Builders of 1U servers and network switches need a 40 mm high-speed fan that stands in a row across the chassis and pulls air through a tightly packed box. Each fan has to carry off about 90 W with the air warming by 15 K, at roughly half its free flow. It runs day and night. Fans stand side by side, so nothing but the lead may project. A technician unplugs a failed fan, undoes its screws, lifts it out edgewise and replaces it whole.

The server's header has five pins, 0.64 mm square at 2.5 mm pitch: ground, +12 V, tachometer, empty, speed command (25 kHz pulses). It lies within 40 mm of the fan's front left corner, seen with the outlet up.

The maker builds fans and small motors. It has press, machining, moulding, winding, electronics and assembly shops, and regular suppliers of castings, sintered parts, extrusions, magnets, bearings, springs, fasteners, films, connectors and surface treatment.

| Item | Target or limit |
|---|---|
| Volume | 500,000 a year |
| Envelope without lead | 40.5 x 40.5 x 28.5 mm at most |
| Mounting | standard 40 mm fan: four M3 through screws on a 32 mm square |
| Screw clamp | 500 N at each corner (0.3 N·m) |
| Thumb push on the outlet side, within 10 mm of the centre | 100 N |
| Free flow | at least 9 l/s |
| Shut-off pressure | at least 200 Pa |
| Input | at most 7 W at 12 V DC |
| Tachometer | 2 pulses a turn |
| Mass | at most 55 g |
| Life | 5 years' continuous running, air at -10 to 60 °C, dusty, dry |
| Moulded plastics | UL 94 V-0 |

---

**What the air asks of a 40 mm square**

Carrying 90 W at a 15 K rise takes 90 / (1.2 × 1005 × 15) = 5.0 l/s, at about half of free flow. I aim for 10.4 l/s free, to keep some margin over the 9 l/s asked.

The duct can hardly pass 38 mm across, because its wall must fit inside the 40 mm square. With a hub of about 12.3 mm radius, the open ring is π(19.05² − 12.3²) = 660 mm², so free air moves at about 16 m/s. Each extra millimetre of hub radius would take 80 mm² of that ring, or 12%. The motor therefore has to stay small.

**One rotor, then vanes**

Two rotors in series would raise the pressure, but each would get only 14 mm of depth. One pair of bearings with the motor core on its tube already needs 18 mm. I use one rotor.

My estimate is 14,700 rpm. At mid-blade, 15.5 mm radius, that is 24 m/s. Air arriving at 16 m/s then meets the blade about 57° off the axis, which is how the leading edges lean. The trailing edges lean about 27°.

At half flow the air leaves with roughly 20 m/s of swirl, and ½ × 1.2 × 20² = 240 Pa. That is more than the whole pressure target, and plain struts would waste it. The arms that hold the motor are therefore nine curved vanes. They slant to meet the swirl and straighten toward the outlet. At the duct, all but one start 1.2 mm behind the blades.

**A motor that fits in the hub**

The rotor is a steel cup with a four-pole ring magnet, running round a fixed core. Four poles give two magnetic cycles a turn, so the position sensor's signal is already the tachometer signal.

A three-phase winding would start from any position, but it needs more switches on a ring-shaped board only 23.5 mm across. A fan starts against almost no load, so one phase and one bridge will do. One phase has dead points. The pole shoes are eccentric, opening the air gap from about 0.3 to 0.8 mm, so the rotor parks off them.

The core is 18 sheets of 0.5 mm electrical steel, 9 mm high. Each of its four teeth carries 48 turns of 0.2 mm wire, 3.7 ohms in all. At 0.5 A the copper carries 16 A/mm², which is high, so the wire is class 155. A stalled winding would draw 12 / 3.7 = 3.2 A, so the bridge has to limit the current.

The board's parts, not in the model yet, will face the core. The magnet stands 2.8 mm past the core on that side, and its rim comes within 2.1 mm of the board, where the sensor will sit.

**Holding half a millimetre at the blade tips**

The tip gap is 0.45 mm at the trailing edges and 0.59 mm at the leading edges. The duct's 0.6° of draft makes the difference. Bearing play or a tilted axis would use up this gap.

A sleeve bearing is simpler, but it needs running clearance and loses oil over 44,000 hours in warm air. I choose two shielded 3 × 7 × 3 ball bearings, 13.2 mm between centres.

Seats moulded in the frame would come from opposite halves of the mould, and plastic creeps under a steady load. Both seats are therefore turned in one brass tube, and the frame is moulded round it.

A spring between the hub and the nearer inner ring takes out the play. Its rate is about 0.94 N/mm, and 2.6 mm of compression gives about 2.5 N. Air thrust is about 250 Pa × 1,134 mm² = 0.3 N and pulls the same way, into the retaining clip. If the rotor is pushed toward the outlet, the hub meets the tube after 0.3 mm, with the shaft still 0.6 mm short of the label.

**A plastic frame with thin sides**

A zinc casting would be stiffer, but zinc is about four times as dense as filled plastic, and the frame alone would weigh over 50 g. Glass-filled PBT, V-0 grade, keeps the whole fan at 47 g. The duct wall is down to 0.8 mm at the middle of each side, which leaves room for only a 0.5 mm lip at the inlet.

Flanges and a belt join the corner posts, and pockets between them avoid thick plastic. The front right post is notched open, 3.5 mm deep, above its foot. The back of the post remains to carry a through bolt.

The four wires leave by a window at the front left. A tongue there leaves a 0.85 mm gap for 1.0 mm wires and so grips them against a tug.

**What half a million a year asks of the shapes**

Frame and impeller are injection moulded. Seen along the axis, neither the vanes nor the blades overlap: a blade covers about 48° of its 51.4° pitch. The mould halves can therefore shut off between them. Four slides form the frame's sides.

The impeller is moulded round cup and shaft, which saves two joining steps. Its plastic fills four holes in the cup and so carries the torque.

Sheets come from a progressive die that locks them into a stack. The cup is deep drawn. The shaft is headed, hardened and ground. Two straight-pull nylon insulators line the slots, and the one on the board side is moulded round the terminal pins.

Bearings, magnet, clip, wire, plug housing and contacts are bought.

**Order of assembly**

1. Fit the core between its insulators, wind the coils, and solder on the board and the wires.
2. Thread the wires through the window and press the stator up the tube with adhesive to the shoulder. A peg of the frame enters the board and sets the angle. Slide the wires round the tongue's tip into their gap.
3. Glue the magnet into the cup, and balance the rotor with putty in the nose pockets and the rim groove.
4. Bond in the bearings, drop the spring on the shaft, insert the rotor and fit the clip from the outlet side.
5. Stick on the label, which shuts the bore, then finish the plug and test.

**Check against the brief**

- **Volume:** not shown. Every piece suits high-volume tools, but cycle times and cost have to be worked out.
- **Envelope:** met, 40 x 40 x 28.1 mm with the label, where 40.5 x 40.5 x 28.5 mm is allowed. Only the lead projects, so the fan lifts out edgewise.
- **Mounting:** met, with holes 3.5 mm at their narrowest on a 32 mm square.
- **Screw clamp:** to be tested. The notched corner is the weak one, at an estimated 79 MPa under 500 N. The material breaks near 130 MPa at room temperature and is weaker when warm. Creep under 5 years of clamping at 60 °C has to be worked out, and the notch made shallower if the corner gives way.
- **Thumb push:** to be tested. The worst-placed vane takes about 30 N. One vane is only 3 mm deep, to let the wires pass. If that one took the load, 30 × 8.4 / 2 = 126 N·mm on 1.65 mm³ gives 76 MPa. If it cracks, it must be thicker than 1.1 mm.
- **Free flow and shut-off pressure:** to be tested. Estimates are 10.4 l/s and 250 Pa. Half that flow, 5.2 l/s, is only 4% over the 5.0 l/s that 90 W needs at 1.2 kg/m³. Air at 60 °C has 1.06 kg/m³, so 90 W needs 5.6 l/s, or 54% of free flow. If the test shows less, the blades must move more air, or the buyer say whether 15 K holds there.
- **Input:** to be tested, 6 W expected.
- **Tachometer:** to be tested on the finished board. The four poles give the 2 pulses a turn.
- **Speed command:** to be tested. Its wire and contact are there, and the board's controller must follow the pulses.
- **Mass:** met, 47 g against 55 g.
- **Life:** to be tested. Bearing grease and the hot winding decide it, so grease life and winding temperature must be calculated before release. The shields and the label keep out coarse dust, not fine dust or water.
- **Plastics:** not shown. Every moulding has a V-0 grade, but the suppliers' ratings must cover 0.8 mm in the frame and 0.6 mm in the insulators and the plug housing.
- **Lead:** met. The plug's mating face reaches 48 mm from the corner, and the header lies within 40 mm.

design.py (build123d, millimetres) builds the pieces and their assembly, and ends with product, the parts list, where each made piece names the folder of its shop programs. Its other words: bodies: what moves as one, the first standing still; joins: how the copies of a body hold; joints: a tree, each at 0 in the pose drawn; flexible: thin and springy; springs: their two ends; cables: drawn only; order: each copy with the way it comes from, and how far; show: about six seconds of the product at work; part_of: the larger machine; in_place: wound, tied or threaded where it sits; yearly: how many are made in a year; spec: the ratings, loads, sizes and flows of such a product; tools: tool points with their payload.

FILE: design.py
"""Brushless vane-axial server fan, 40 x 40 x 28, 12 V 6 W. It lies on its inlet face, label up."""
from math import cos, radians, sin, tan

from build123d import *


DRAFT = 1
SLOPE, BORE_SLOPE = tan(radians(DRAFT)), tan(radians(0.6))

# Frame. Its origin is the middle of the outlet face, and depths count down from there.
SIZE, HEIGHT, CORNER_R, EDGE_BREAK = 40, 28, 3.5, 0.25
HOLE_PITCH, HOLE_D, HOLE_MOUTH_D = 32, 3.5, 3.7  # standard 40 mm fan mounting; the draft opens the holes toward both faces
DUCT_R, BARREL_R, POST_R, POST_X = 19.2, 20.8, 2.8, 15.3
LIP_R, NOTCH_DEEP, NOTCH_R = 0.5, 3.5, 1.5  # the inlet's rounded lip, and the back of the open corner's notch
FLANGE, FLANGE_STEP, BELT_TOP, BELT_BOTTOM, FOOT = 2.5, 0.15, 12.5, 15.5, 4.5
GROOVE_Y, GROOVE_W, GROOVE_DEEP, GROOVE_R, CHEEK = 12, 4, 2.5, 0.4, 6
LEDGE_X, LEDGE_DEPTH, LEDGE_T, REBATE_W = 10, 15, 1, 1.2  # beside the lead's groove
WINDOW_X, WINDOW_W, WINDOW_TOP, WINDOW_H, WINDOW_REACH = -10.5, 5.2, 1.8, 3.8, 6.5
TONGUE_L, TONGUE_T, TONGUE_GAP = 4, 1.5, 0.85  # strain relief: it pinches the four wires against the window's top
MARK_AT, MARK_D, MARK_PIP_D, MARK_DEEP = (11, -17.8), 2.2, 1, 0.15  # ejector marks
BASE_R, BASE_T, SKIRT_T, SKIRT_H = 12, 1.5, 1, 4
WELL_D, WELL_DEEP, BOSS_D, BOSS_END_D, BOSS_H = 13, 2.4, 16.8, 13, 5.3  # room for the clip and its tool, and the tube's boss
PEG_AT, PEG_ANGLE, PEG_D, PEG_HOLE = 6.8, 290, 1.4, 1.6  # enters the board, and so turns the stator's lead to the window
VANES, VANE_FIRST, VANE_DEPTH = 9, 32.5, 7.5
VANE_LINE = [(11.5, -1, 1), (15.5, 7.5, 1), (19.6, 19, 1)]  # radius, angle, share of the width
VANE_ROWS = [(0, 0, 1.1), (-2.5, 3.5, 1.2), (-5, 9, 1.35), (-8, 18, 1.5)]  # z, turn, width
LEAD_VANE, LEAD_VANE_DEPTH = 5, 3  # the wires pass under this vane
LABEL_D, LABEL_T = 20, 0.1

# Bearings, tube, shaft and spring
BEARING_BORE, BEARING_D, BEARING_W, INNER_RING_D, BALL_CIRCLE, BALL_D = 3, 7, 3, 4.3, 5, 1.2  # ball bearing 683
TUBE_L, TUBE_D, TUBE_BORE, TUBE_CHAMFER, SEAT_D = 18, 8.6, 6.2, 0.2, BEARING_D + 0.02  # the seats leave room for retaining compound
TUBE_HEAD_D, TUBE_HEAD_L, TUBE_GROOVE_AT, TUBE_GROOVE_W, INLET_SEAT_L = 9.4, 8.8, 1, 1, 4.8
SHAFT_D, SHAFT_CHAMFER = BEARING_BORE - 0.01, 0.2  # f6: the spring can slide the inner ring
KNURL_D, KNURL_L, KNURL_CONE = 3.6, 3.5, 0.6
CLIP_GROOVE_D, CLIP_GROOVE_W, CLIP_D, CLIP_T, CLIP_MOUTH, CLIP_LAND = 1.9, 0.55, 4.5, 0.5, 1.6, 1  # E-clip DIN 6799 1.9
SPRING_D, SPRING_WIRE, SPRING_L, SPRING_FREE, SPRING_COILS = 4.1, 0.35, 2.5, 5.1, 3  # 2.5 N of preload
END_FLOAT = 0.3  # pushed in so far, the hub's boss meets the tube, short of board and label

# Impeller, cup and magnet
NOSE_Z, NOSE_R, HUB_R, HUB_STEP, HUB_H, HUB_FLOOR, HUB_BOSS_D, SHAFT_COVER = 1, 3, 12.35, 0.05, 18.6, 1.9, 8.2, 1
POCKETS, POCKET_D, POCKET_AT, POCKET_DEEP, RIM_GROOVE_D, RIM_GROOVE_DEEP = 12, 2.4, 7, 1, 22.7, 1.2  # for balancing putty, in two planes
BLADES, BLADE_FIRST, PARTING_AT, TIP_R, BLADE_LAND = 7, 4, 42.5, 18.55, 0.1  # the land blunts the leading edge
BLADE_LINE = [(11.4, 0, 0.8), (15.5, -21, 1), (19.5, -32, 1.1)]  # swept forward
BLADE_ROWS = [(4.5, 0, 2.1), (6.5, 11.5, 2.3), (9.5, 24, 2.3), (14, 37, 1.8), (18.3, 45, 1.3)]
CUP_D, CUP_T, CUP_R, CUP_HOLE, KEYS, KEY_D, KEY_AT = 22.4, 0.7, 1.5, 5.4, 4, 2, 7.9
MAGNET_D, MAGNET_BORE, MAGNET_L, MAGNET_CHAMFER = 20.95, 18.8, 13, 0.3
RIB_W, RIB_FOOT_R = 1.6, 8.3  # the magnet's seat

# Stator and board
TEETH, STATOR_TURN, SHEETS, SHEET_T = 4, 10, 18, 0.5
CORE_BORE, YOKE_R, SHOE_BACK_R, SHOE_R, SHOE_TAPER, TOOTH_W, MOUTH_W, SLOT_R = 8.65, 5.4, 8.1, 8.85, 0.25, 2.3, 1.2, 0.3
LOCK_AT, LOCK_D, LOCK_H = 5.5, 1, 0.3  # interlocks
LINER_T, LINER_PLAY, LINER_L, BOBBIN_H, PLATE_R, PLATE_BORE, FLANGE_INNER_R, FLANGE_OUTER_R = 0.6, 0.05, 4.4, 3, 8.6, 9.6, 6, 7.5
COLLAR_D, COLLAR_H, COLLAR_BORE, COLLAR_GRIP = 11, 4.9, TUBE_HEAD_D - 0.08, 1.5
PIN_AT, PIN_POST_W, PIN_POST_T, WRAP_H = 8.2, 2.4, 1.6, 0.6
COIL_INNER_R, COIL_OUTER_R, COIL_BUILD, COIL_WIRE, TURNS = 6.05, 7.4, 2.4, 0.2, 48  # 3.7 ohms and 1.9 mH in all, 23 microweber a tooth: 14,700 rpm at 6 W
PIN_W, PIN_T, PIN_L, PIN_HEAD_W, PIN_HEAD_L, PIN_SUNK, PIN_ANGLES = 0.5, 0.4, 4.4, 0.9, 0.5, 2.6, (0, 90)
BOARD_D, BOARD_BORE, BOARD_T, PIN_HOLE, WIRE_HOLE, PAD_AT = 23.5, 10, 0.8, 0.85, 0.8, 9.6
PAD_ANGLES = {"blue": 205.5, "yellow": 218.5, "black": 231.5, "red": 244.5}  # PWM, tachometer, ground, +12 V

# Lead and plug: five ways at 2.5 pitch, for a header with 0.64 square pins
WIRE_D, SLEEVE_D = 1, 2.8
PLUG_W, PLUG_L, PLUG_H, PLUG_RIM, WAYS, WAY_PITCH = 14, 11, 4.8, 0.4, 5, 2.5
PLUG_WAYS = {"black": 0, "red": 1, "yellow": 2, "blue": 4}
CAVITY_W, CAVITY_H, PLUG_FRONT, LANCE_TIP, LANCE_W, LANCE_L, LANCE_T = 1.9, 2.8, 0.8, 2.3, 1.3, 5, 0.6
BARB, PLUG_KEY_W, PLUG_KEY_H, PLUG_KEY_PITCH = 0.4, 1, 0.6, 10
CONTACT_W, CONTACT_H, CONTACT_BOX, CONTACT_L, HEADER_PIN, CRIMP_D = 1.8, 2.7, 3, 8.5, 0.64, 1.6
PLUG_AT, PLUG_TURN = (-48, -59), -25

# Heights above the inlet face
TUBE_TOP = HEIGHT - WELL_DEEP
TUBE_END = TUBE_TOP - TUBE_L
CORE_H = SHEETS * SHEET_T
CORE_TOP = TUBE_TOP - TUBE_HEAD_L
BOARD_Z = CORE_TOP + COLLAR_H + BOARD_T
BEARING_Z = (TUBE_END + INLET_SEAT_L - BEARING_W, TUBE_TOP - BEARING_W)
SPRING_Z = BEARING_Z[0] - SPRING_L
SHAFT_Z = NOSE_Z + SHAFT_COVER
CLIP_AT = TUBE_TOP - SHAFT_Z
SHAFT_L = CLIP_AT + CLIP_T + CLIP_LAND
CUP_H = HUB_H - HUB_FLOOR - RIM_GROOVE_DEEP

PIN_SEATS = [Rot(0, 0, a) * Pos(PIN_AT, 0, COLLAR_H - PIN_SUNK) for a in PIN_ANGLES]
UP = (Align.CENTER, Align.CENTER, Align.MIN)
DOWN = (Align.CENTER, Align.CENTER, Align.MAX)


def polar(r, angle, z=0):
    return Vector(r * cos(radians(angle)), r * sin(radians(angle)), z)


def turned(*profile):
    """A solid of revolution about Z from (radius, z) points."""
    with BuildPart() as part:
        with BuildSketch(Plane.XZ):
            Polygon(*profile, align=None)
        revolve(axis=Axis.Z)
    return part.part


def ring(outside, bore, height):
    with BuildPart() as part:
        with BuildSketch():
            Circle(outside / 2)
            Circle(bore / 2, mode=Mode.SUBTRACT)
        extrude(amount=height)
    return part.part


def relief(x0, x1, top, bottom, post=None):
    """What a slide takes out of the front between two depths. It leaves the barrel, and a "round" or "full" corner post."""
    hole = HOLE_PITCH / 2
    with BuildPart() as cut:
        with BuildSketch(Plane.XZ.offset(SIZE / 2)):
            with Locations(((x0 + x1) / 2, -(top + bottom) / 2)):
                Rectangle(x1 - x0, bottom - top)
        extrude(amount=-(SIZE / 2 - GROOVE_Y + 1), taper=DRAFT)
        with BuildSketch(Plane.XY.offset(1)):
            Circle(BARREL_R)
            if post:
                with Locations((hole, -hole)):
                    Circle(POST_R)
                Polygon((hole - POST_R, 0), (hole - POST_R, -hole), (SIZE, -hole), (SIZE, 0), align=None)
            if post == "full":
                Polygon((POST_X, -SIZE / 2), (SIZE, -SIZE / 2), (SIZE, -hole), (hole - POST_R + 0.2, -hole - 0.8), align=None)
        extrude(amount=-HEIGHT - 2, mode=Mode.SUBTRACT)
    return cut.part


def frame_block():
    """The outside of the frame, with all that its four slides form."""
    side, bottom = SIZE / 2, HEIGHT - FLANGE
    with BuildPart() as corner:
        add(relief(0, HOLE_PITCH / 2, FLANGE, BELT_TOP, "full"))
        add(relief(0, HOLE_PITCH / 2, BELT_BOTTOM, bottom, "full"))
    with BuildPart() as notch:  # opens the front right corner; the back of its post stays, and carries a through bolt
        with BuildSketch(Plane.YZ):
            with Locations((-side, -(BELT_BOTTOM + HEIGHT - FOOT) / 2)):
                Trapezoid(HEIGHT - FOOT - BELT_BOTTOM + 2 * NOTCH_DEEP * SLOPE, 2 * NOTCH_DEEP, 90 - DRAFT, rotation=-90)
            fillet(vertices(), NOTCH_R)
        extrude(amount=side + 1)
        add(relief(HOLE_PITCH / 2 - POST_R - 1, side + 1, FLANGE, bottom), mode=Mode.INTERSECT)
    with BuildPart() as lead_groove:
        add(relief(0, HOLE_PITCH / 2, -1, LEDGE_DEPTH, "full"))
        add(relief(LEDGE_X, HOLE_PITCH / 2, LEDGE_DEPTH - 1, HEIGHT + 1, "full"))
        add(relief(LEDGE_X - REBATE_W, side + 1, LEDGE_DEPTH + LEDGE_T, bottom, "round"))
    with BuildPart() as block:
        with BuildSketch():
            RectangleRounded(SIZE, SIZE, CORNER_R)
        extrude(amount=-HEIGHT)
        chamfer(block.edges().group_by(Axis.Z)[-1], EDGE_BREAK)
        with BuildSketch():
            with GridLocations(SIZE, 2 * GROOVE_Y, 2, 2):
                RectangleRounded(2 * GROOVE_DEEP, GROOVE_W, GROOVE_R)
        extrude(amount=-HEIGHT, mode=Mode.SUBTRACT)
        with BuildSketch(Plane.XY.offset(-CHEEK)):  # the sides follow the barrel below their cheeks
            Rectangle(SIZE + 2, 2 * GROOVE_Y - GROOVE_W + 1)
            Circle(BARREL_R, mode=Mode.SUBTRACT)
        extrude(amount=CHEEK - bottom, mode=Mode.SUBTRACT)
        with BuildSketch(Plane.YZ):  # the outlet flange stands a little proud of front and back
            Polygon((-side, -FLANGE), (-side, -BELT_TOP), (FLANGE_STEP - side, -FLANGE), align=None)
            mirror(about=Plane.YZ)
        extrude(amount=LEDGE_X, both=True, mode=Mode.SUBTRACT)
        add([corner.part, notch.part], mode=Mode.SUBTRACT)
        add(corner.part.rotate(Axis.Z, 180), mode=Mode.SUBTRACT)  # pockets at the back
        add(corner.part.mirror(Plane.XZ), mode=Mode.SUBTRACT)
        add(lead_groove.part.mirror(Plane.YZ), mode=Mode.SUBTRACT)
        with BuildSketch(Plane.XZ.offset(side)):  # the wires are threaded below the tongue, and slid round its tip into the gap
            with Locations((WINDOW_X, -WINDOW_TOP - WINDOW_H / 2)):
                RectangleRounded(WINDOW_W, WINDOW_H, 0.3)
            with Locations((WINDOW_X + WINDOW_W / 2, -WINDOW_TOP - TONGUE_GAP - TONGUE_T / 2)):
                RectangleRounded(2 * TONGUE_L, TONGUE_T, 0.4, mode=Mode.SUBTRACT)
        extrude(amount=-WINDOW_REACH, mode=Mode.SUBTRACT)
    return block.part


def band(line, z, first, second):
    """The face at height z between two copies of a vane's or blade's line, each given as (turn, sideways shift)."""
    a, b = ([polar(r, angle + turn + share * shift / radians(r)) for r, angle, share in line] for turn, shift in (first, second))
    with BuildSketch(Plane.XY.offset(z)) as sketch:
        with BuildLine():
            ThreePointArc(*a)
            RadiusArc(a[2], b[2], -line[2][0])
            ThreePointArc(*b[::-1])
            RadiusArc(b[0], a[0], line[0][0])
        make_face()
    return sketch.sketch


def foil(line, rows):
    with BuildPart() as part:
        loft([band(line, z, (turn, -width / 2), (turn, width / 2)) for z, turn, width in rows])
    return part.part


def round_the_duct(shape):
    """A copy at each vane, trimmed to the vanes' sloping leading edge."""
    inner, outer = BASE_R - SKIRT_T, BARREL_R
    deep = shape & turned((inner, 1), (inner, -SKIRT_H), (BASE_R + 0.5, -SKIRT_H), (DUCT_R - 1, -VANE_DEPTH), (outer, -VANE_DEPTH), (outer, 1))
    shallow = split(shape, Plane.XY.offset(-LEAD_VANE_DEPTH), mode=Mode.PRIVATE)
    return [(shallow if k == LEAD_VANE else deep).rotate(Axis.Z, VANE_FIRST + k * 360 / VANES) for k in range(VANES)]


def make_frame():
    vanes = round_the_duct(foil(VANE_LINE, VANE_ROWS))
    throat = DUCT_R - (HEIGHT - VANE_DEPTH) * BORE_SLOPE
    hole = turned((0, 0), (HOLE_MOUTH_D / 2, 0), (HOLE_D / 2, -HEIGHT / 2), (HOLE_MOUTH_D / 2, -HEIGHT), (0, -HEIGHT))
    with BuildPart() as duct:
        add(turned((0, 0), (throat, 0), (throat, -VANE_DEPTH), (DUCT_R, -HEIGHT), (SIZE, -HEIGHT), (0, -HEIGHT - 1)))
        fillet(duct.edges().filter_by(GeomType.CIRCLE).sort_by(SortBy.RADIUS)[-2], LIP_R)
    with BuildPart() as base:
        add(turned((WELL_D / 2, 0), (BASE_R, 0), (BASE_R, -SKIRT_H), (BASE_R - SKIRT_T + 0.1, -SKIRT_H), (BASE_R - SKIRT_T, -BASE_T), (BOSS_D / 2, -BASE_T),
                   (BOSS_END_D / 2, -BOSS_H), (TUBE_D / 2, -BOSS_H), (TUBE_D / 2, -WELL_DEEP), (WELL_D / 2, -WELL_DEEP)))
        fillet(base.edges().filter_by(GeomType.CIRCLE).group_by(Axis.Z)[-2], BASE_T / 3)
        with Locations(polar(PEG_AT, STATOR_TURN + PEG_ANGLE, -WELL_DEEP - 1)):
            Cone(PEG_D / 2 - 0.05, PEG_D / 2 + 0.05, TUBE_TOP - 1 - BOARD_Z + BOARD_T, align=DOWN)
        with Locations((0, 0, -WELL_DEEP)):
            add(make_tube(), mode=Mode.SUBTRACT)
    with BuildPart() as frame:
        add(frame_block())
        add(duct.part, mode=Mode.SUBTRACT)
        with GridLocations(HOLE_PITCH, HOLE_PITCH, 2, 2):
            add(hole, mode=Mode.SUBTRACT)
        with Locations(MARK_AT, -Vector(MARK_AT)):
            add(ring(MARK_D, MARK_PIP_D, MARK_DEEP).moved(Pos(0, 0, -MARK_DEEP)), mode=Mode.SUBTRACT)
        add(base.part)
        add(vanes)
    return frame.part


def make_tube():
    """Origin at the outlet end. The head is knurled and grooved, and its shoulder stops the core."""
    with BuildPart() as tube:
        Cylinder(TUBE_D / 2, TUBE_L, align=DOWN)
        Cylinder(TUBE_HEAD_D / 2, TUBE_HEAD_L, align=DOWN)
        Hole(TUBE_BORE / 2)
        Hole(SEAT_D / 2, BEARING_W)
        with Locations((0, 0, -TUBE_L)):
            Hole(SEAT_D / 2, INLET_SEAT_L)
        ends = tube.edges().filter_by(GeomType.CIRCLE).group_by(Axis.Z)
        chamfer([*ends[0], ends[-1].sort_by(SortBy.RADIUS)[0]], TUBE_CHAMFER)
        with Locations((0, 0, -TUBE_GROOVE_AT - TUBE_GROOVE_W)):
            add(ring(TUBE_HEAD_D, TUBE_D, TUBE_GROOVE_W), mode=Mode.SUBTRACT)
    return tube.part


def make_shaft():
    """Origin at the knurled end."""
    with BuildPart() as shaft:
        add(turned((0, 0), (KNURL_D / 2, 0), (KNURL_D / 2, KNURL_L), (SHAFT_D / 2, KNURL_L + KNURL_CONE), (SHAFT_D / 2, SHAFT_L), (0, SHAFT_L)))
        ends = shaft.edges().filter_by(GeomType.CIRCLE).sort_by(Axis.Z)
        chamfer([ends[0], ends[-1]], SHAFT_CHAMFER)
        with Locations((0, 0, CLIP_AT + CLIP_T - CLIP_GROOVE_W)):
            add(ring(BEARING_BORE, CLIP_GROOVE_D, CLIP_GROOVE_W), mode=Mode.SUBTRACT)
    return shaft.part


def under_the_blades():
    """What the nose half of the mould reaches into: from the middle of each blade to the next one's leading edge."""
    pitch = 360 / BLADES
    with BuildPart() as gap:
        loft([band(BLADE_LINE, z, (turn, 0), (pitch, -BLADE_LAND - 0.2)) for z, turn, _ in BLADE_ROWS])
        with BuildSketch():  # squares the parting step on the hub
            Polygon(polar(HUB_R - 1, PARTING_AT), polar(HUB_R + 1, PARTING_AT), polar(HUB_R - 1, pitch), align=None)
        extrude(amount=HUB_H, mode=Mode.SUBTRACT)
    return [gap.part.rotate(Axis.Z, BLADE_FIRST + k * pitch) for k in range(BLADES)]


def make_impeller():
    """Origin at the nose. It is moulded round cup and shaft, and turns clockwise seen from the label."""
    lead_z, floor, seat = BLADE_ROWS[0][0], HUB_FLOOR + CUP_T, HUB_H - MAGNET_L
    gaps = under_the_blades()
    with BuildPart() as ribs:  # the magnet's seat, filled through the cup's key holes
        with BuildSketch(Plane.XZ):
            Polygon((RIB_FOOT_R, floor), (CUP_D / 2, floor), (CUP_D / 2, seat), (MAGNET_BORE / 2, seat), align=None)
        extrude(amount=RIB_W / 2, both=True)
        with Locations((0, 0, HUB_FLOOR)):
            add(cup_form(CUP_T, CUP_H), mode=Mode.INTERSECT)
    with BuildPart() as blade:
        add(foil(BLADE_LINE, BLADE_ROWS))
        extrude(band(BLADE_LINE, lead_z, (-10, 0), (0, -BLADE_LAND)), amount=2, mode=Mode.SUBTRACT)
        Cylinder(TIP_R, HUB_H, align=UP, mode=Mode.INTERSECT)
    with BuildPart() as nose:
        Cone(HUB_R - HUB_STEP - HUB_H * BORE_SLOPE, HUB_R - HUB_STEP, HUB_H, align=UP)
        fillet(nose.edges().sort_by(Axis.Z)[0], NOSE_R)
    with BuildPart() as impeller:
        with Locations((0, 0, lead_z)):  # behind the blades the hub has its draft the other way
            Cone(HUB_R + (HUB_H - lead_z) * SLOPE, HUB_R, HUB_H - lead_z, align=UP)
        add(gaps, mode=Mode.SUBTRACT)
        add(nose.part)
        with PolarLocations(0, BLADES, BLADE_FIRST):
            add(blade.part)
        with Locations((0, 0, HUB_FLOOR)):
            add(cup_form(CUP_T, CUP_H), mode=Mode.SUBTRACT)
            add(make_cup(), mode=Mode.SUBTRACT)
        with PolarLocations(0, KEYS):
            add(ribs.part)
        with BuildSketch(Plane.XY.offset(TUBE_END - END_FLOAT - NOSE_Z)):  # boss: locks the cup, holds the shaft and seats the spring
            Circle(HUB_BOSS_D / 2)
        extrude(amount=NOSE_Z + floor + END_FLOAT - TUBE_END, taper=-DRAFT)
        with Locations((0, 0, SPRING_Z - NOSE_Z)):
            Cylinder(SPRING_D / 2 + 0.3, SPRING_L, align=UP, mode=Mode.SUBTRACT)
        with Locations((0, 0, HUB_H)):  # the putty lies against the outer wall of this groove and of the nose's pockets
            Hole(RIM_GROOVE_D / 2, RIM_GROOVE_DEEP)
        with PolarLocations(POCKET_AT, POCKETS):
            Hole(POCKET_D / 2, POCKET_DEEP)
        with Locations((0, 0, SHAFT_COVER)):
            add(make_shaft(), mode=Mode.SUBTRACT)
    return impeller.part


def cup_form(inset, height):
    """The cup's outside, or with an inset of one thickness its inside."""
    with BuildPart() as form:
        with Locations((0, 0, inset)):
            Cylinder(CUP_D / 2 - inset, height - inset, align=UP)
        fillet(form.edges().sort_by(Axis.Z)[0], CUP_R + CUP_T - inset)
    return form.part


def make_cup():
    """The hub's plastic fills the key holes in its floor, which carry the torque."""
    with BuildPart() as cup:
        add(cup_form(0, CUP_H))
        add(cup_form(CUP_T, CUP_H), mode=Mode.SUBTRACT)
        Hole(CUP_HOLE / 2)
        with PolarLocations(KEY_AT, KEYS):
            Hole(KEY_D / 2)
    return cup.part


def slots(inset=0):
    """The four winding slots, each wall moved in by the inset, with their mouths."""
    with BuildSketch() as sketch:
        Circle(SHOE_BACK_R - inset)
        Circle(YOKE_R + inset, mode=Mode.SUBTRACT)
        with PolarLocations(0, TEETH // 2, angular_range=180):
            Rectangle(3 * SHOE_R, TOOTH_W + 2 * inset, mode=Mode.SUBTRACT)
        fillet(sketch.vertices(), SLOT_R)
        with PolarLocations(SHOE_BACK_R, TEETH, 180 / TEETH):
            Rectangle(SHOE_BACK_R - YOKE_R, MOUTH_W)
    return sketch.sketch


def pole_outline():
    """The shoes are eccentric, so that the rotor parks 5 degrees past the dead point."""
    half = 180 / TEETH
    with BuildSketch() as sketch:
        with BuildLine():
            for a in range(0, 360, 360 // TEETH):
                arc = ThreePointArc(polar(SHOE_R + SHOE_TAPER, a - half), polar(SHOE_R, a), polar(SHOE_R - SHOE_TAPER, a + half))
                Line(arc @ 1, polar(SHOE_R + SHOE_TAPER, a + half))
        make_face()
    return sketch.sketch


def make_lamination():
    """The die presses each sheet's half-sheared pegs into the pits of the one before, so the core leaves it as one stack."""
    with BuildPart() as sheet:
        with BuildSketch():
            add(pole_outline())
            add(slots(), mode=Mode.SUBTRACT)
            Circle(CORE_BORE / 2, mode=Mode.SUBTRACT)
        extrude(amount=SHEET_T)
        with PolarLocations(LOCK_AT, TEETH):
            Cylinder(LOCK_D / 2, SHEET_T + LOCK_H, align=UP)
            Hole(LOCK_D / 2 - 0.01, LOCK_H)
    return sheet.part

def make_hub_insulator():
    """Origin on the face that lies on the core: liners below it, bobbin flanges above."""
    wall = LINER_PLAY + LINER_T
    with BuildPart() as insulator:
        add(ring(2 * PLATE_R, PLATE_BORE, LINER_T))
        add(ring(2 * FLANGE_INNER_R, 2 * (FLANGE_INNER_R - wall), BOBBIN_H))
        add(ring(2 * (FLANGE_OUTER_R + wall), 2 * FLANGE_OUTER_R, BOBBIN_H))
        with BuildSketch():
            add(slots(LINER_PLAY))
            Circle(SHOE_BACK_R - LINER_PLAY, mode=Mode.INTERSECT)
        extrude(amount=-LINER_L)
        extrude(slots(wall), amount=CORE_H, both=True, mode=Mode.SUBTRACT)
    return insulator.part


def make_board_insulator():
    """The same with a collar, which is pressed on the tube and seats the board. Only this insulator has pits for the core's pegs, so the core fits one way up."""
    with BuildPart() as insulator:
        add(make_hub_insulator())
        add(turned((COLLAR_BORE / 2, 0), (COLLAR_D / 2 + 0.1, 0), (COLLAR_D / 2, COLLAR_H), (PLATE_BORE / 2, COLLAR_H), (COLLAR_BORE / 2, COLLAR_GRIP)))
        with PolarLocations(LOCK_AT, TEETH):
            Hole(LOCK_D / 2 + LINER_PLAY, LOCK_H + 0.1)
        with BuildSketch():  # posts round the pins; they end short of the board, for the wraps of the winding's ends
            with Locations(*[Rot(0, 0, a) * Pos(PIN_AT, 0) for a in PIN_ANGLES]):
                SlotOverall(PIN_POST_W, PIN_POST_T, rotation=90)
        extrude(amount=COLLAR_H - WRAP_H, taper=DRAFT / 2)
        with Locations(*PIN_SEATS):
            add(make_pin(), mode=Mode.SUBTRACT)
    return insulator.part


def make_coil():
    """The turns round the tooth on +X; neighbours are wound opposite ways. Origin on the motor's axis, halfway up the core."""
    w, h = TOOTH_W + 2 * (LINER_PLAY + LINER_T), CORE_H + 2 * LINER_T
    with BuildPart() as coil:
        with BuildSketch(Plane.YZ):
            RectangleRounded(w + 2 * COIL_BUILD, h + 2 * COIL_BUILD, COIL_BUILD + LINER_T)
        extrude(amount=SHOE_R)
        with BuildSketch():
            Circle(COIL_OUTER_R)
            Circle(COIL_INNER_R, mode=Mode.SUBTRACT)
        extrude(amount=CORE_H + COIL_BUILD, both=True, mode=Mode.INTERSECT)
        Box(2 * SHOE_R, w, h, mode=Mode.SUBTRACT)
    return coil.part


def make_pin():
    """Its head anchors it in the insulator."""
    with BuildPart() as pin:
        Box(PIN_T, PIN_W, PIN_L, align=UP)
        Box(PIN_T, PIN_HEAD_W, PIN_HEAD_L, align=UP)
    return pin.part


def make_board():
    """The parts side is +Z. It faces the core, so its angles run the other way."""
    with BuildPart() as board:
        add(ring(BOARD_D, BOARD_BORE, BOARD_T))
        with Locations(*[polar(PIN_AT, -a) for a in PIN_ANGLES]):
            Hole(PIN_HOLE / 2)
        with Locations(*[polar(PAD_AT, -a) for a in PAD_ANGLES.values()]):
            Hole(WIRE_HOLE / 2)
        with Locations(polar(PEG_AT, -PEG_ANGLE)):
            Hole(PEG_HOLE / 2)
    return board.part


def make_label():
    with BuildPart() as label:
        Cylinder(LABEL_D / 2, LABEL_T, align=UP)
    return label.part


def make_spring():
    return ring(SPRING_D, SPRING_D - 2 * SPRING_WIRE, SPRING_L)


def make_magnet():
    with BuildPart() as magnet:
        add(ring(MAGNET_D, MAGNET_BORE, MAGNET_L))
        chamfer(magnet.edges().filter_by(GeomType.CIRCLE).group_by(SortBy.RADIUS)[-1], MAGNET_CHAMFER)
    return magnet.part


def make_inner_ring():
    with BuildPart() as inner:
        add(ring(INNER_RING_D, BEARING_BORE, BEARING_W))
        with Locations((0, 0, BEARING_W / 2)):
            Torus(BALL_CIRCLE / 2, BALL_D / 2 + 0.02, mode=Mode.SUBTRACT)
    return inner.part


def make_outer_ring():
    """With the row of balls, and the shields below the rings' faces."""
    with BuildPart() as outer:
        add(ring(BEARING_D, INNER_RING_D + 0.2, BEARING_W))
        with Locations((0, 0, 0), (0, 0, BEARING_W)):
            Cylinder(BEARING_D / 2 - 0.5, 0.6, mode=Mode.SUBTRACT)
        with Locations((0, 0, BEARING_W / 2)):
            Torus(BALL_CIRCLE / 2, BALL_D / 2)
    return outer.part


def make_clip():
    """E-clip, open toward -X."""
    with BuildPart() as clip:
        with BuildSketch():
            Circle(CLIP_D / 2)
            Circle(CLIP_GROOVE_D / 2, mode=Mode.SUBTRACT)
            Rectangle(CLIP_D, CLIP_MOUTH, align=(Align.MAX, Align.CENTER), mode=Mode.SUBTRACT)
            with PolarLocations(CLIP_GROOVE_D / 2 + 0.2, 2, -60, 240):
                SlotOverall(1.2, 0.7, rotation=90, mode=Mode.SUBTRACT)
        extrude(amount=CLIP_T)
    return clip.part


def way_x(way):
    return ((WAYS - 1) / 2 - way) * WAY_PITCH


def make_plug():
    """Crimp housing. The mating face is at y = 0, the wires enter from +Y, and a lance holds each contact."""
    roof, catch, root = (PLUG_H + CAVITY_H) / 2, PLUG_FRONT + CONTACT_BOX + 0.1, LANCE_TIP + LANCE_L
    ahead = (Align.CENTER, Align.MIN, Align.MIN)
    with BuildPart() as plug:
        Box(PLUG_W, PLUG_L, PLUG_H, align=ahead)
        chamfer(plug.edges().group_by(Axis.Y)[0], EDGE_BREAK)
        with Locations((0, PLUG_L - 1, 0)):
            Box(PLUG_W + 2 * PLUG_RIM, 1, PLUG_H, align=ahead)
        with Locations((-PLUG_KEY_PITCH / 2, 1, -PLUG_KEY_H), (PLUG_KEY_PITCH / 2, 1, -PLUG_KEY_H)):
            Box(PLUG_KEY_W, PLUG_L - 1, PLUG_KEY_H, align=ahead)
        with Locations(*[(way_x(way), 0, 0) for way in range(WAYS)]):
            with Locations((0, PLUG_FRONT, roof - CAVITY_H)):
                Box(CAVITY_W, PLUG_L, CAVITY_H, align=ahead, mode=Mode.SUBTRACT)
            with Locations(Plane.XZ.location * Pos(0, PLUG_H / 2)):
                CounterSinkHole(0.5, 0.9, PLUG_FRONT)
            with Locations((0, LANCE_TIP - LANCE_T, roof)):
                Box(CAVITY_W, LANCE_L + LANCE_T, PLUG_H, align=ahead, mode=Mode.SUBTRACT)
        with BuildSketch(*[Plane.YZ.offset(way_x(way)) for way in range(WAYS)]):
            Polygon((LANCE_TIP, roof), (catch, roof), (catch, roof - BARB), (catch + 3 * BARB, roof), (root, roof), (root, PLUG_H), (LANCE_TIP, roof + LANCE_T), align=None)
        extrude(amount=LANCE_W / 2, both=True)
    return plug.part


def make_contact():
    """Socket and crimp barrel along +Y."""
    with BuildPart() as contact:
        with BuildSketch(Plane.XZ):
            Rectangle(CONTACT_W, CONTACT_H)
            Rectangle(HEADER_PIN, HEADER_PIN, mode=Mode.SUBTRACT)
        extrude(amount=-CONTACT_BOX)
        with BuildSketch(Plane.XZ.offset(-CONTACT_BOX)):
            Circle(CRIMP_D / 2)
            Circle(WIRE_D / 2, mode=Mode.SUBTRACT)
        extrude(amount=CONTACT_BOX - CONTACT_L)
    return contact.part


STATOR = Rot(0, 0, STATOR_TURN)
PLUG = Pos(*PLUG_AT, PLUG_KEY_H) * Rot(0, 0, PLUG_TURN)

if __name__ == "__main__":
    lamination, coil, pin, contact = make_lamination(), make_coil(), make_pin(), make_contact()
    inner_ring, outer_ring = make_inner_ring(), make_outer_ring()
    assembly = Compound(children=[
        Pos(0, 0, HEIGHT) * make_frame(),  # Frame-1
        Pos(0, 0, TUBE_TOP) * make_tube(),  # Bearing tube-1
        Pos(0, 0, HEIGHT) * make_label(),  # Label-1
        *[STATOR * Pos(0, 0, CORE_TOP - (k + 1) * SHEET_T) * lamination for k in range(SHEETS)],  # Lamination
        STATOR * Pos(0, 0, CORE_TOP) * make_board_insulator(),  # Board insulator-1
        STATOR * Pos(0, 0, CORE_TOP - CORE_H) * Rot(180, 0, 0) * make_hub_insulator(),  # Hub insulator-1
        *[STATOR * Pos(0, 0, CORE_TOP - CORE_H / 2) * Rot(0, 0, k * 360 / TEETH) * coil for k in range(TEETH)],  # Coil
        *[STATOR * Pos(0, 0, CORE_TOP) * seat * pin for seat in PIN_SEATS],  # Terminal pin
        STATOR * Pos(0, 0, BOARD_Z) * Rot(180, 0, 0) * make_board(),  # Driver board-1
        *[Pos(0, 0, z) * outer_ring for z in BEARING_Z],  # Bearing outer ring
        *[Pos(0, 0, z) * inner_ring for z in BEARING_Z],  # Bearing inner ring
        Pos(0, 0, NOSE_Z) * make_impeller(),  # Impeller-1
        Pos(0, 0, SHAFT_Z) * make_shaft(),  # Shaft-1
        Pos(0, 0, NOSE_Z + HUB_FLOOR) * make_cup(),  # Rotor cup-1
        Pos(0, 0, NOSE_Z + HUB_H - MAGNET_L) * make_magnet(),  # Magnet ring-1
        Pos(0, 0, SPRING_Z) * make_spring(),  # Preload spring-1
        Pos(0, 0, TUBE_TOP) * make_clip(),  # Clip-1
        PLUG * make_plug(),  # Plug housing-1
        *[PLUG * Pos(way_x(way), PLUG_FRONT, PLUG_H / 2) * contact for way in PLUG_WAYS.values()],  # Contact
    ])


def copies(name, count):
    return [f"{name}-{k + 1}" for k in range(count)]


def wire(colour):
    """From its hole in the board, under the skirt and the shallow vane, over the tongue and through the sleeve to its contact."""
    angle, (cross, window, bundle) = STATOR_TURN + PAD_ANGLES[colour], WIRE_WAYS[colour]
    start, skirt = polar(PAD_AT, angle, BOARD_Z - BOARD_T / 2), polar(BASE_R - SKIRT_T / 2, angle - (angle - 222) / 4, BOARD_Z + 0.75)
    contact = (PLUG * Pos(way_x(PLUG_WAYS[colour]), PLUG_FRONT + CONTACT_L - 1, PLUG_H / 2)).position
    return [(start, (0, 0, 1)), (skirt, (-1, -0.8, 0)), (cross, (-0.6, -1, 0.15)), ((*window, HEIGHT - WINDOW_TOP - TONGUE_GAP / 2), (-0.3, -1, 0)),
            *[(Vector(at) + bundle, way) for at, way in SLEEVE], (contact, PLUG_AHEAD)]


def link(start, end, r, z):
    """Winding wire from one angle of the stator to another."""
    return [(polar(r, STATOR_TURN + a, z), polar(1, STATOR_TURN + a + 90)) for a in (start, end)]


def tail(angle, side):
    """The winding's end, from its coil up to the pin."""
    top = CORE_TOP + COLLAR_H - WRAP_H / 2
    return [(polar(7, STATOR_TURN + angle + side * 14, top - 2.1), (0, 0, 1)), (polar(PIN_AT, STATOR_TURN + angle + side * 10, top - 0.7), (0, 0, 1)),
            (polar(PIN_AT, STATOR_TURN + angle, top), polar(-side, STATOR_TURN + angle + 90))]


def cable(d, finish, points):
    return {"d": d, "finish": finish, "through": [["frame", list(at), list(way)] for at, way in points]}


PLUG_AHEAD = polar(1, PLUG_TURN - 90)
SLEEVE = [((-13.8, -23, 23.8), (-0.6, -0.65, -0.4)), ((-23, -28, 16), (-0.7, -0.45, -0.65)), ((PLUG * Pos(0, PLUG_L + 6, PLUG_H / 2)).position, PLUG_AHEAD)]
WIRE_WAYS = {  # where it passes the vane and the tongue, and its place in the sleeve
    "blue": ((-10.2, -11.2, 24.4), (-11.6, -15.7), (-0.5, 0.5, -0.1)),
    "yellow": ((-9.3, -11.9, 24.4), (-10.6, -16.4), (0.1, -0.3, 0.6)),
    "black": ((-8.4, -12.6, 24.3), (-9.5, -17.1), (-0.1, 0.3, -0.6)),
    "red": ((-7.5, -13.3, 24.3), (-8.5, -17.6), (0.5, -0.5, -0.1)),
}
LAMINATIONS, COILS, PINS, CONTACTS = copies("Lamination", SHEETS), copies("Coil", TEETH), copies("Terminal pin", 2), copies("Contact", len(PLUG_WAYS))
ABOVE, BELOW = [0, 0, 1], [0, 0, -1]

product = {
    "name": "Server fan 40 x 28, 12 V 6 W, 22 CFM",
    "yearly": 500000,
    "part_of": "1U server",
    "pieces": {
        "Frame": {"folder": "frame", "material": "PBT-GF30 V0", "finish": "#2a2c32 plastic"},
        "Bearing tube": {"folder": "tube", "material": "brass C360", "finish": "brass"},
        "Label": {"folder": "label", "material": "PET", "finish": "white plastic"},
        "Lamination": {"folder": "lamination", "material": "electrical steel M400-50A", "finish": "steel"},
        "Board insulator": {"folder": "board_insulator", "material": "PA6 V0", "finish": "black plastic"},
        "Hub insulator": {"folder": "hub_insulator", "material": "PA6 V0", "finish": "black plastic"},
        "Terminal pin": {"folder": "pin", "material": "brass C260", "finish": "tin"},
        "Driver board": {"folder": "board", "material": "FR4", "finish": "green"},
        "Impeller": {"folder": "impeller", "material": "PBT-GF30 V0", "finish": "#17181b plastic"},
        "Shaft": {"folder": "shaft", "material": "stainless steel 420", "finish": "stainless steel"},
        "Rotor cup": {"folder": "cup", "material": "steel DC01", "finish": "zinc steel"},
        "Preload spring": {"folder": "spring", "material": "spring steel", "finish": "steel"},
        "Coil": {"bought": f"enamelled copper wire {COIL_WIRE}, class 155, {TURNS} turns", "material": "copper", "finish": "copper", "grams": 0.5},
        "Magnet ring": {"bought": f"bonded ferrite ring magnet {MAGNET_D} x {MAGNET_BORE} x {MAGNET_L}, 4 poles, 0.28 T", "material": "ferrite", "finish": "dark grey plastic", "grams": 3.2},
        "Bearing outer ring": {"bought": "BEARING 683"},
        "Bearing inner ring": {"bought": "BEARING 683"},
        "Clip": {"bought": "DIN6799 1.9", "flexible": True},
        "Plug housing": {"bought": "crimp plug housing, 5 ways, 2.5 pitch", "material": "PA6 V0", "finish": "#efe8d0 plastic", "grams": 0.5},
        "Contact": {"bought": "crimp contact, 2.5 pitch, 26 AWG, 3 A", "material": "phosphor bronze", "finish": "tin", "grams": 0.07},
    },
    "bodies": {
        "frame": ["Frame-1"],
        "rotor": ["Impeller-1", "Shaft-1", "Rotor cup-1", "Magnet ring-1", "Preload spring-1", "Clip-1", *copies("Bearing inner ring", 2)],
    },
    "joins": [
        ["Frame-1", "Bearing tube-1", "overmould"], ["Label-1", "Frame-1", "glue"],
        *[[outer, "Bearing tube-1", "glue"] for outer in copies("Bearing outer ring", 2)],
        *[[upper, lower, "press"] for upper, lower in zip(LAMINATIONS, LAMINATIONS[1:])],
        *[[sheet, "Bearing tube-1", "glue"] for sheet in LAMINATIONS], ["Board insulator-1", "Bearing tube-1", "press"],
        *[[coil, insulator, "tie"] for coil in COILS for insulator in ("Board insulator-1", "Hub insulator-1")],  # wound tight round both
        *[["Board insulator-1", pin, "overmould"] for pin in PINS], *[[pin, "Driver board-1", "solder"] for pin in PINS],
        ["Impeller-1", "Shaft-1", "overmould"], ["Impeller-1", "Rotor cup-1", "overmould"], ["Magnet ring-1", "Rotor cup-1", "glue"],
        ["Clip-1", "Shaft-1", "snap"],
        *[[contact, "Plug housing-1", "snap"] for contact in CONTACTS],
    ],
    "joints": [{"name": "spin", "type": "hinge", "on": "frame", "moves": "rotor", "at": [0, 0, TUBE_END], "axis": BELOW}],
    "springs": [{"copy": "Preload spring-1", "from": ["rotor", [0, 0, SPRING_Z]], "to": ["rotor", [0, 0, BEARING_Z[0]]]}],
    "cables": [
        *[cable(WIRE_D, f"{colour} plastic", wire(colour)) for colour in PAD_ANGLES],
        cable(SLEEVE_D, "black rubber", SLEEVE),
        *[cable(COIL_WIRE, "copper", link(a + 20, a + 70, 6.3, CORE_TOP + 2)) for a in (90, 180, 270)],
        cable(COIL_WIRE, "copper", tail(PIN_ANGLES[0], 1)), cable(COIL_WIRE, "copper", tail(PIN_ANGLES[1], -1)),
    ],
    "order": [  # Frame, Board insulator and Impeller are moulded round the inserts before them, not pushed on
        {"put": ["Bearing tube-1"]},
        {"put": ["Frame-1"], "from": ABOVE, "travel": 30},
        {"group": "core", "steps": [{"put": LAMINATIONS[:1]}, *[{"put": [sheet], "from": BELOW, "travel": 10} for sheet in LAMINATIONS[1:]]]},
        {"group": "stator", "steps": [
            {"put": PINS},
            {"put": ["Board insulator-1"], "from": BELOW, "travel": 10},
            {"put": ["@core"], "from": BELOW, "travel": 10},
            {"put": ["Hub insulator-1"], "from": BELOW, "travel": 10},
            *[{"put": [coil], "in_place": "wound"} for coil in COILS],
            {"put": ["Driver board-1"], "from": ABOVE, "travel": 10}]},
        {"put": ["@stator"], "from": BELOW, "travel": 30},
        {"put": ["Bearing outer ring-1", "Bearing inner ring-1"], "from": BELOW, "travel": 20},
        {"put": ["Bearing outer ring-2", "Bearing inner ring-2"], "from": ABOVE, "travel": 10},
        {"group": "rotor", "steps": [
            {"put": ["Shaft-1", "Rotor cup-1"]},
            {"put": ["Impeller-1"], "from": BELOW, "travel": 30},
            {"put": ["Magnet ring-1"], "from": ABOVE, "travel": 30},  # then balanced to G6.3; the putty differs from rotor to rotor and is left out
            {"put": ["Preload spring-1"], "from": ABOVE, "travel": 30}]},
        {"put": ["@rotor"], "from": BELOW, "travel": 35},
        {"put": ["Clip-1"], "path": [[3.5, 0, 0], [0, 0, 10]]},
        {"put": ["Label-1"], "from": ABOVE, "travel": 10},
        {"group": "plug", "steps": [{"put": ["Plug housing-1"]}, {"put": CONTACTS, "from": list(-PLUG_AHEAD), "travel": 12}]},
        {"put": ["@plug"], "from": ABOVE, "travel": 10},
    ],
    "show": [{"move": {"spin": 360}, "seconds": 2}, {"move": {"spin": 2520}, "seconds": 4, "steady": True}],
    "spec": {
        "volts": 12, "watts": 6, "grams": 47, "size": [None, None, HEIGHT],
        "mates": [["Frame-1", "fan 40"]],
        "swap": {"pull": [0, -1, 0], "grip": "Frame-1", "tools": True},  # edgewise out of its bay, once the plug and the host's screws are out
        "air": {"in": BELOW, "watts": 90, "rise": 15},  # the server's heat that it carries off at half its free flow
        "loads": [{"on": "Frame-1", "newtons": 100, "way": BELOW, "at": [LABEL_D / 2, 0, HEIGHT]},  # a thumb on the motor base
                  {"on": "Frame-1", "newtons": 500, "way": BELOW, "at": [HOLE_PITCH / 2, -HOLE_PITCH / 2, HEIGHT]}],  # an M3 through bolt at 0.3 Nm
    },
}
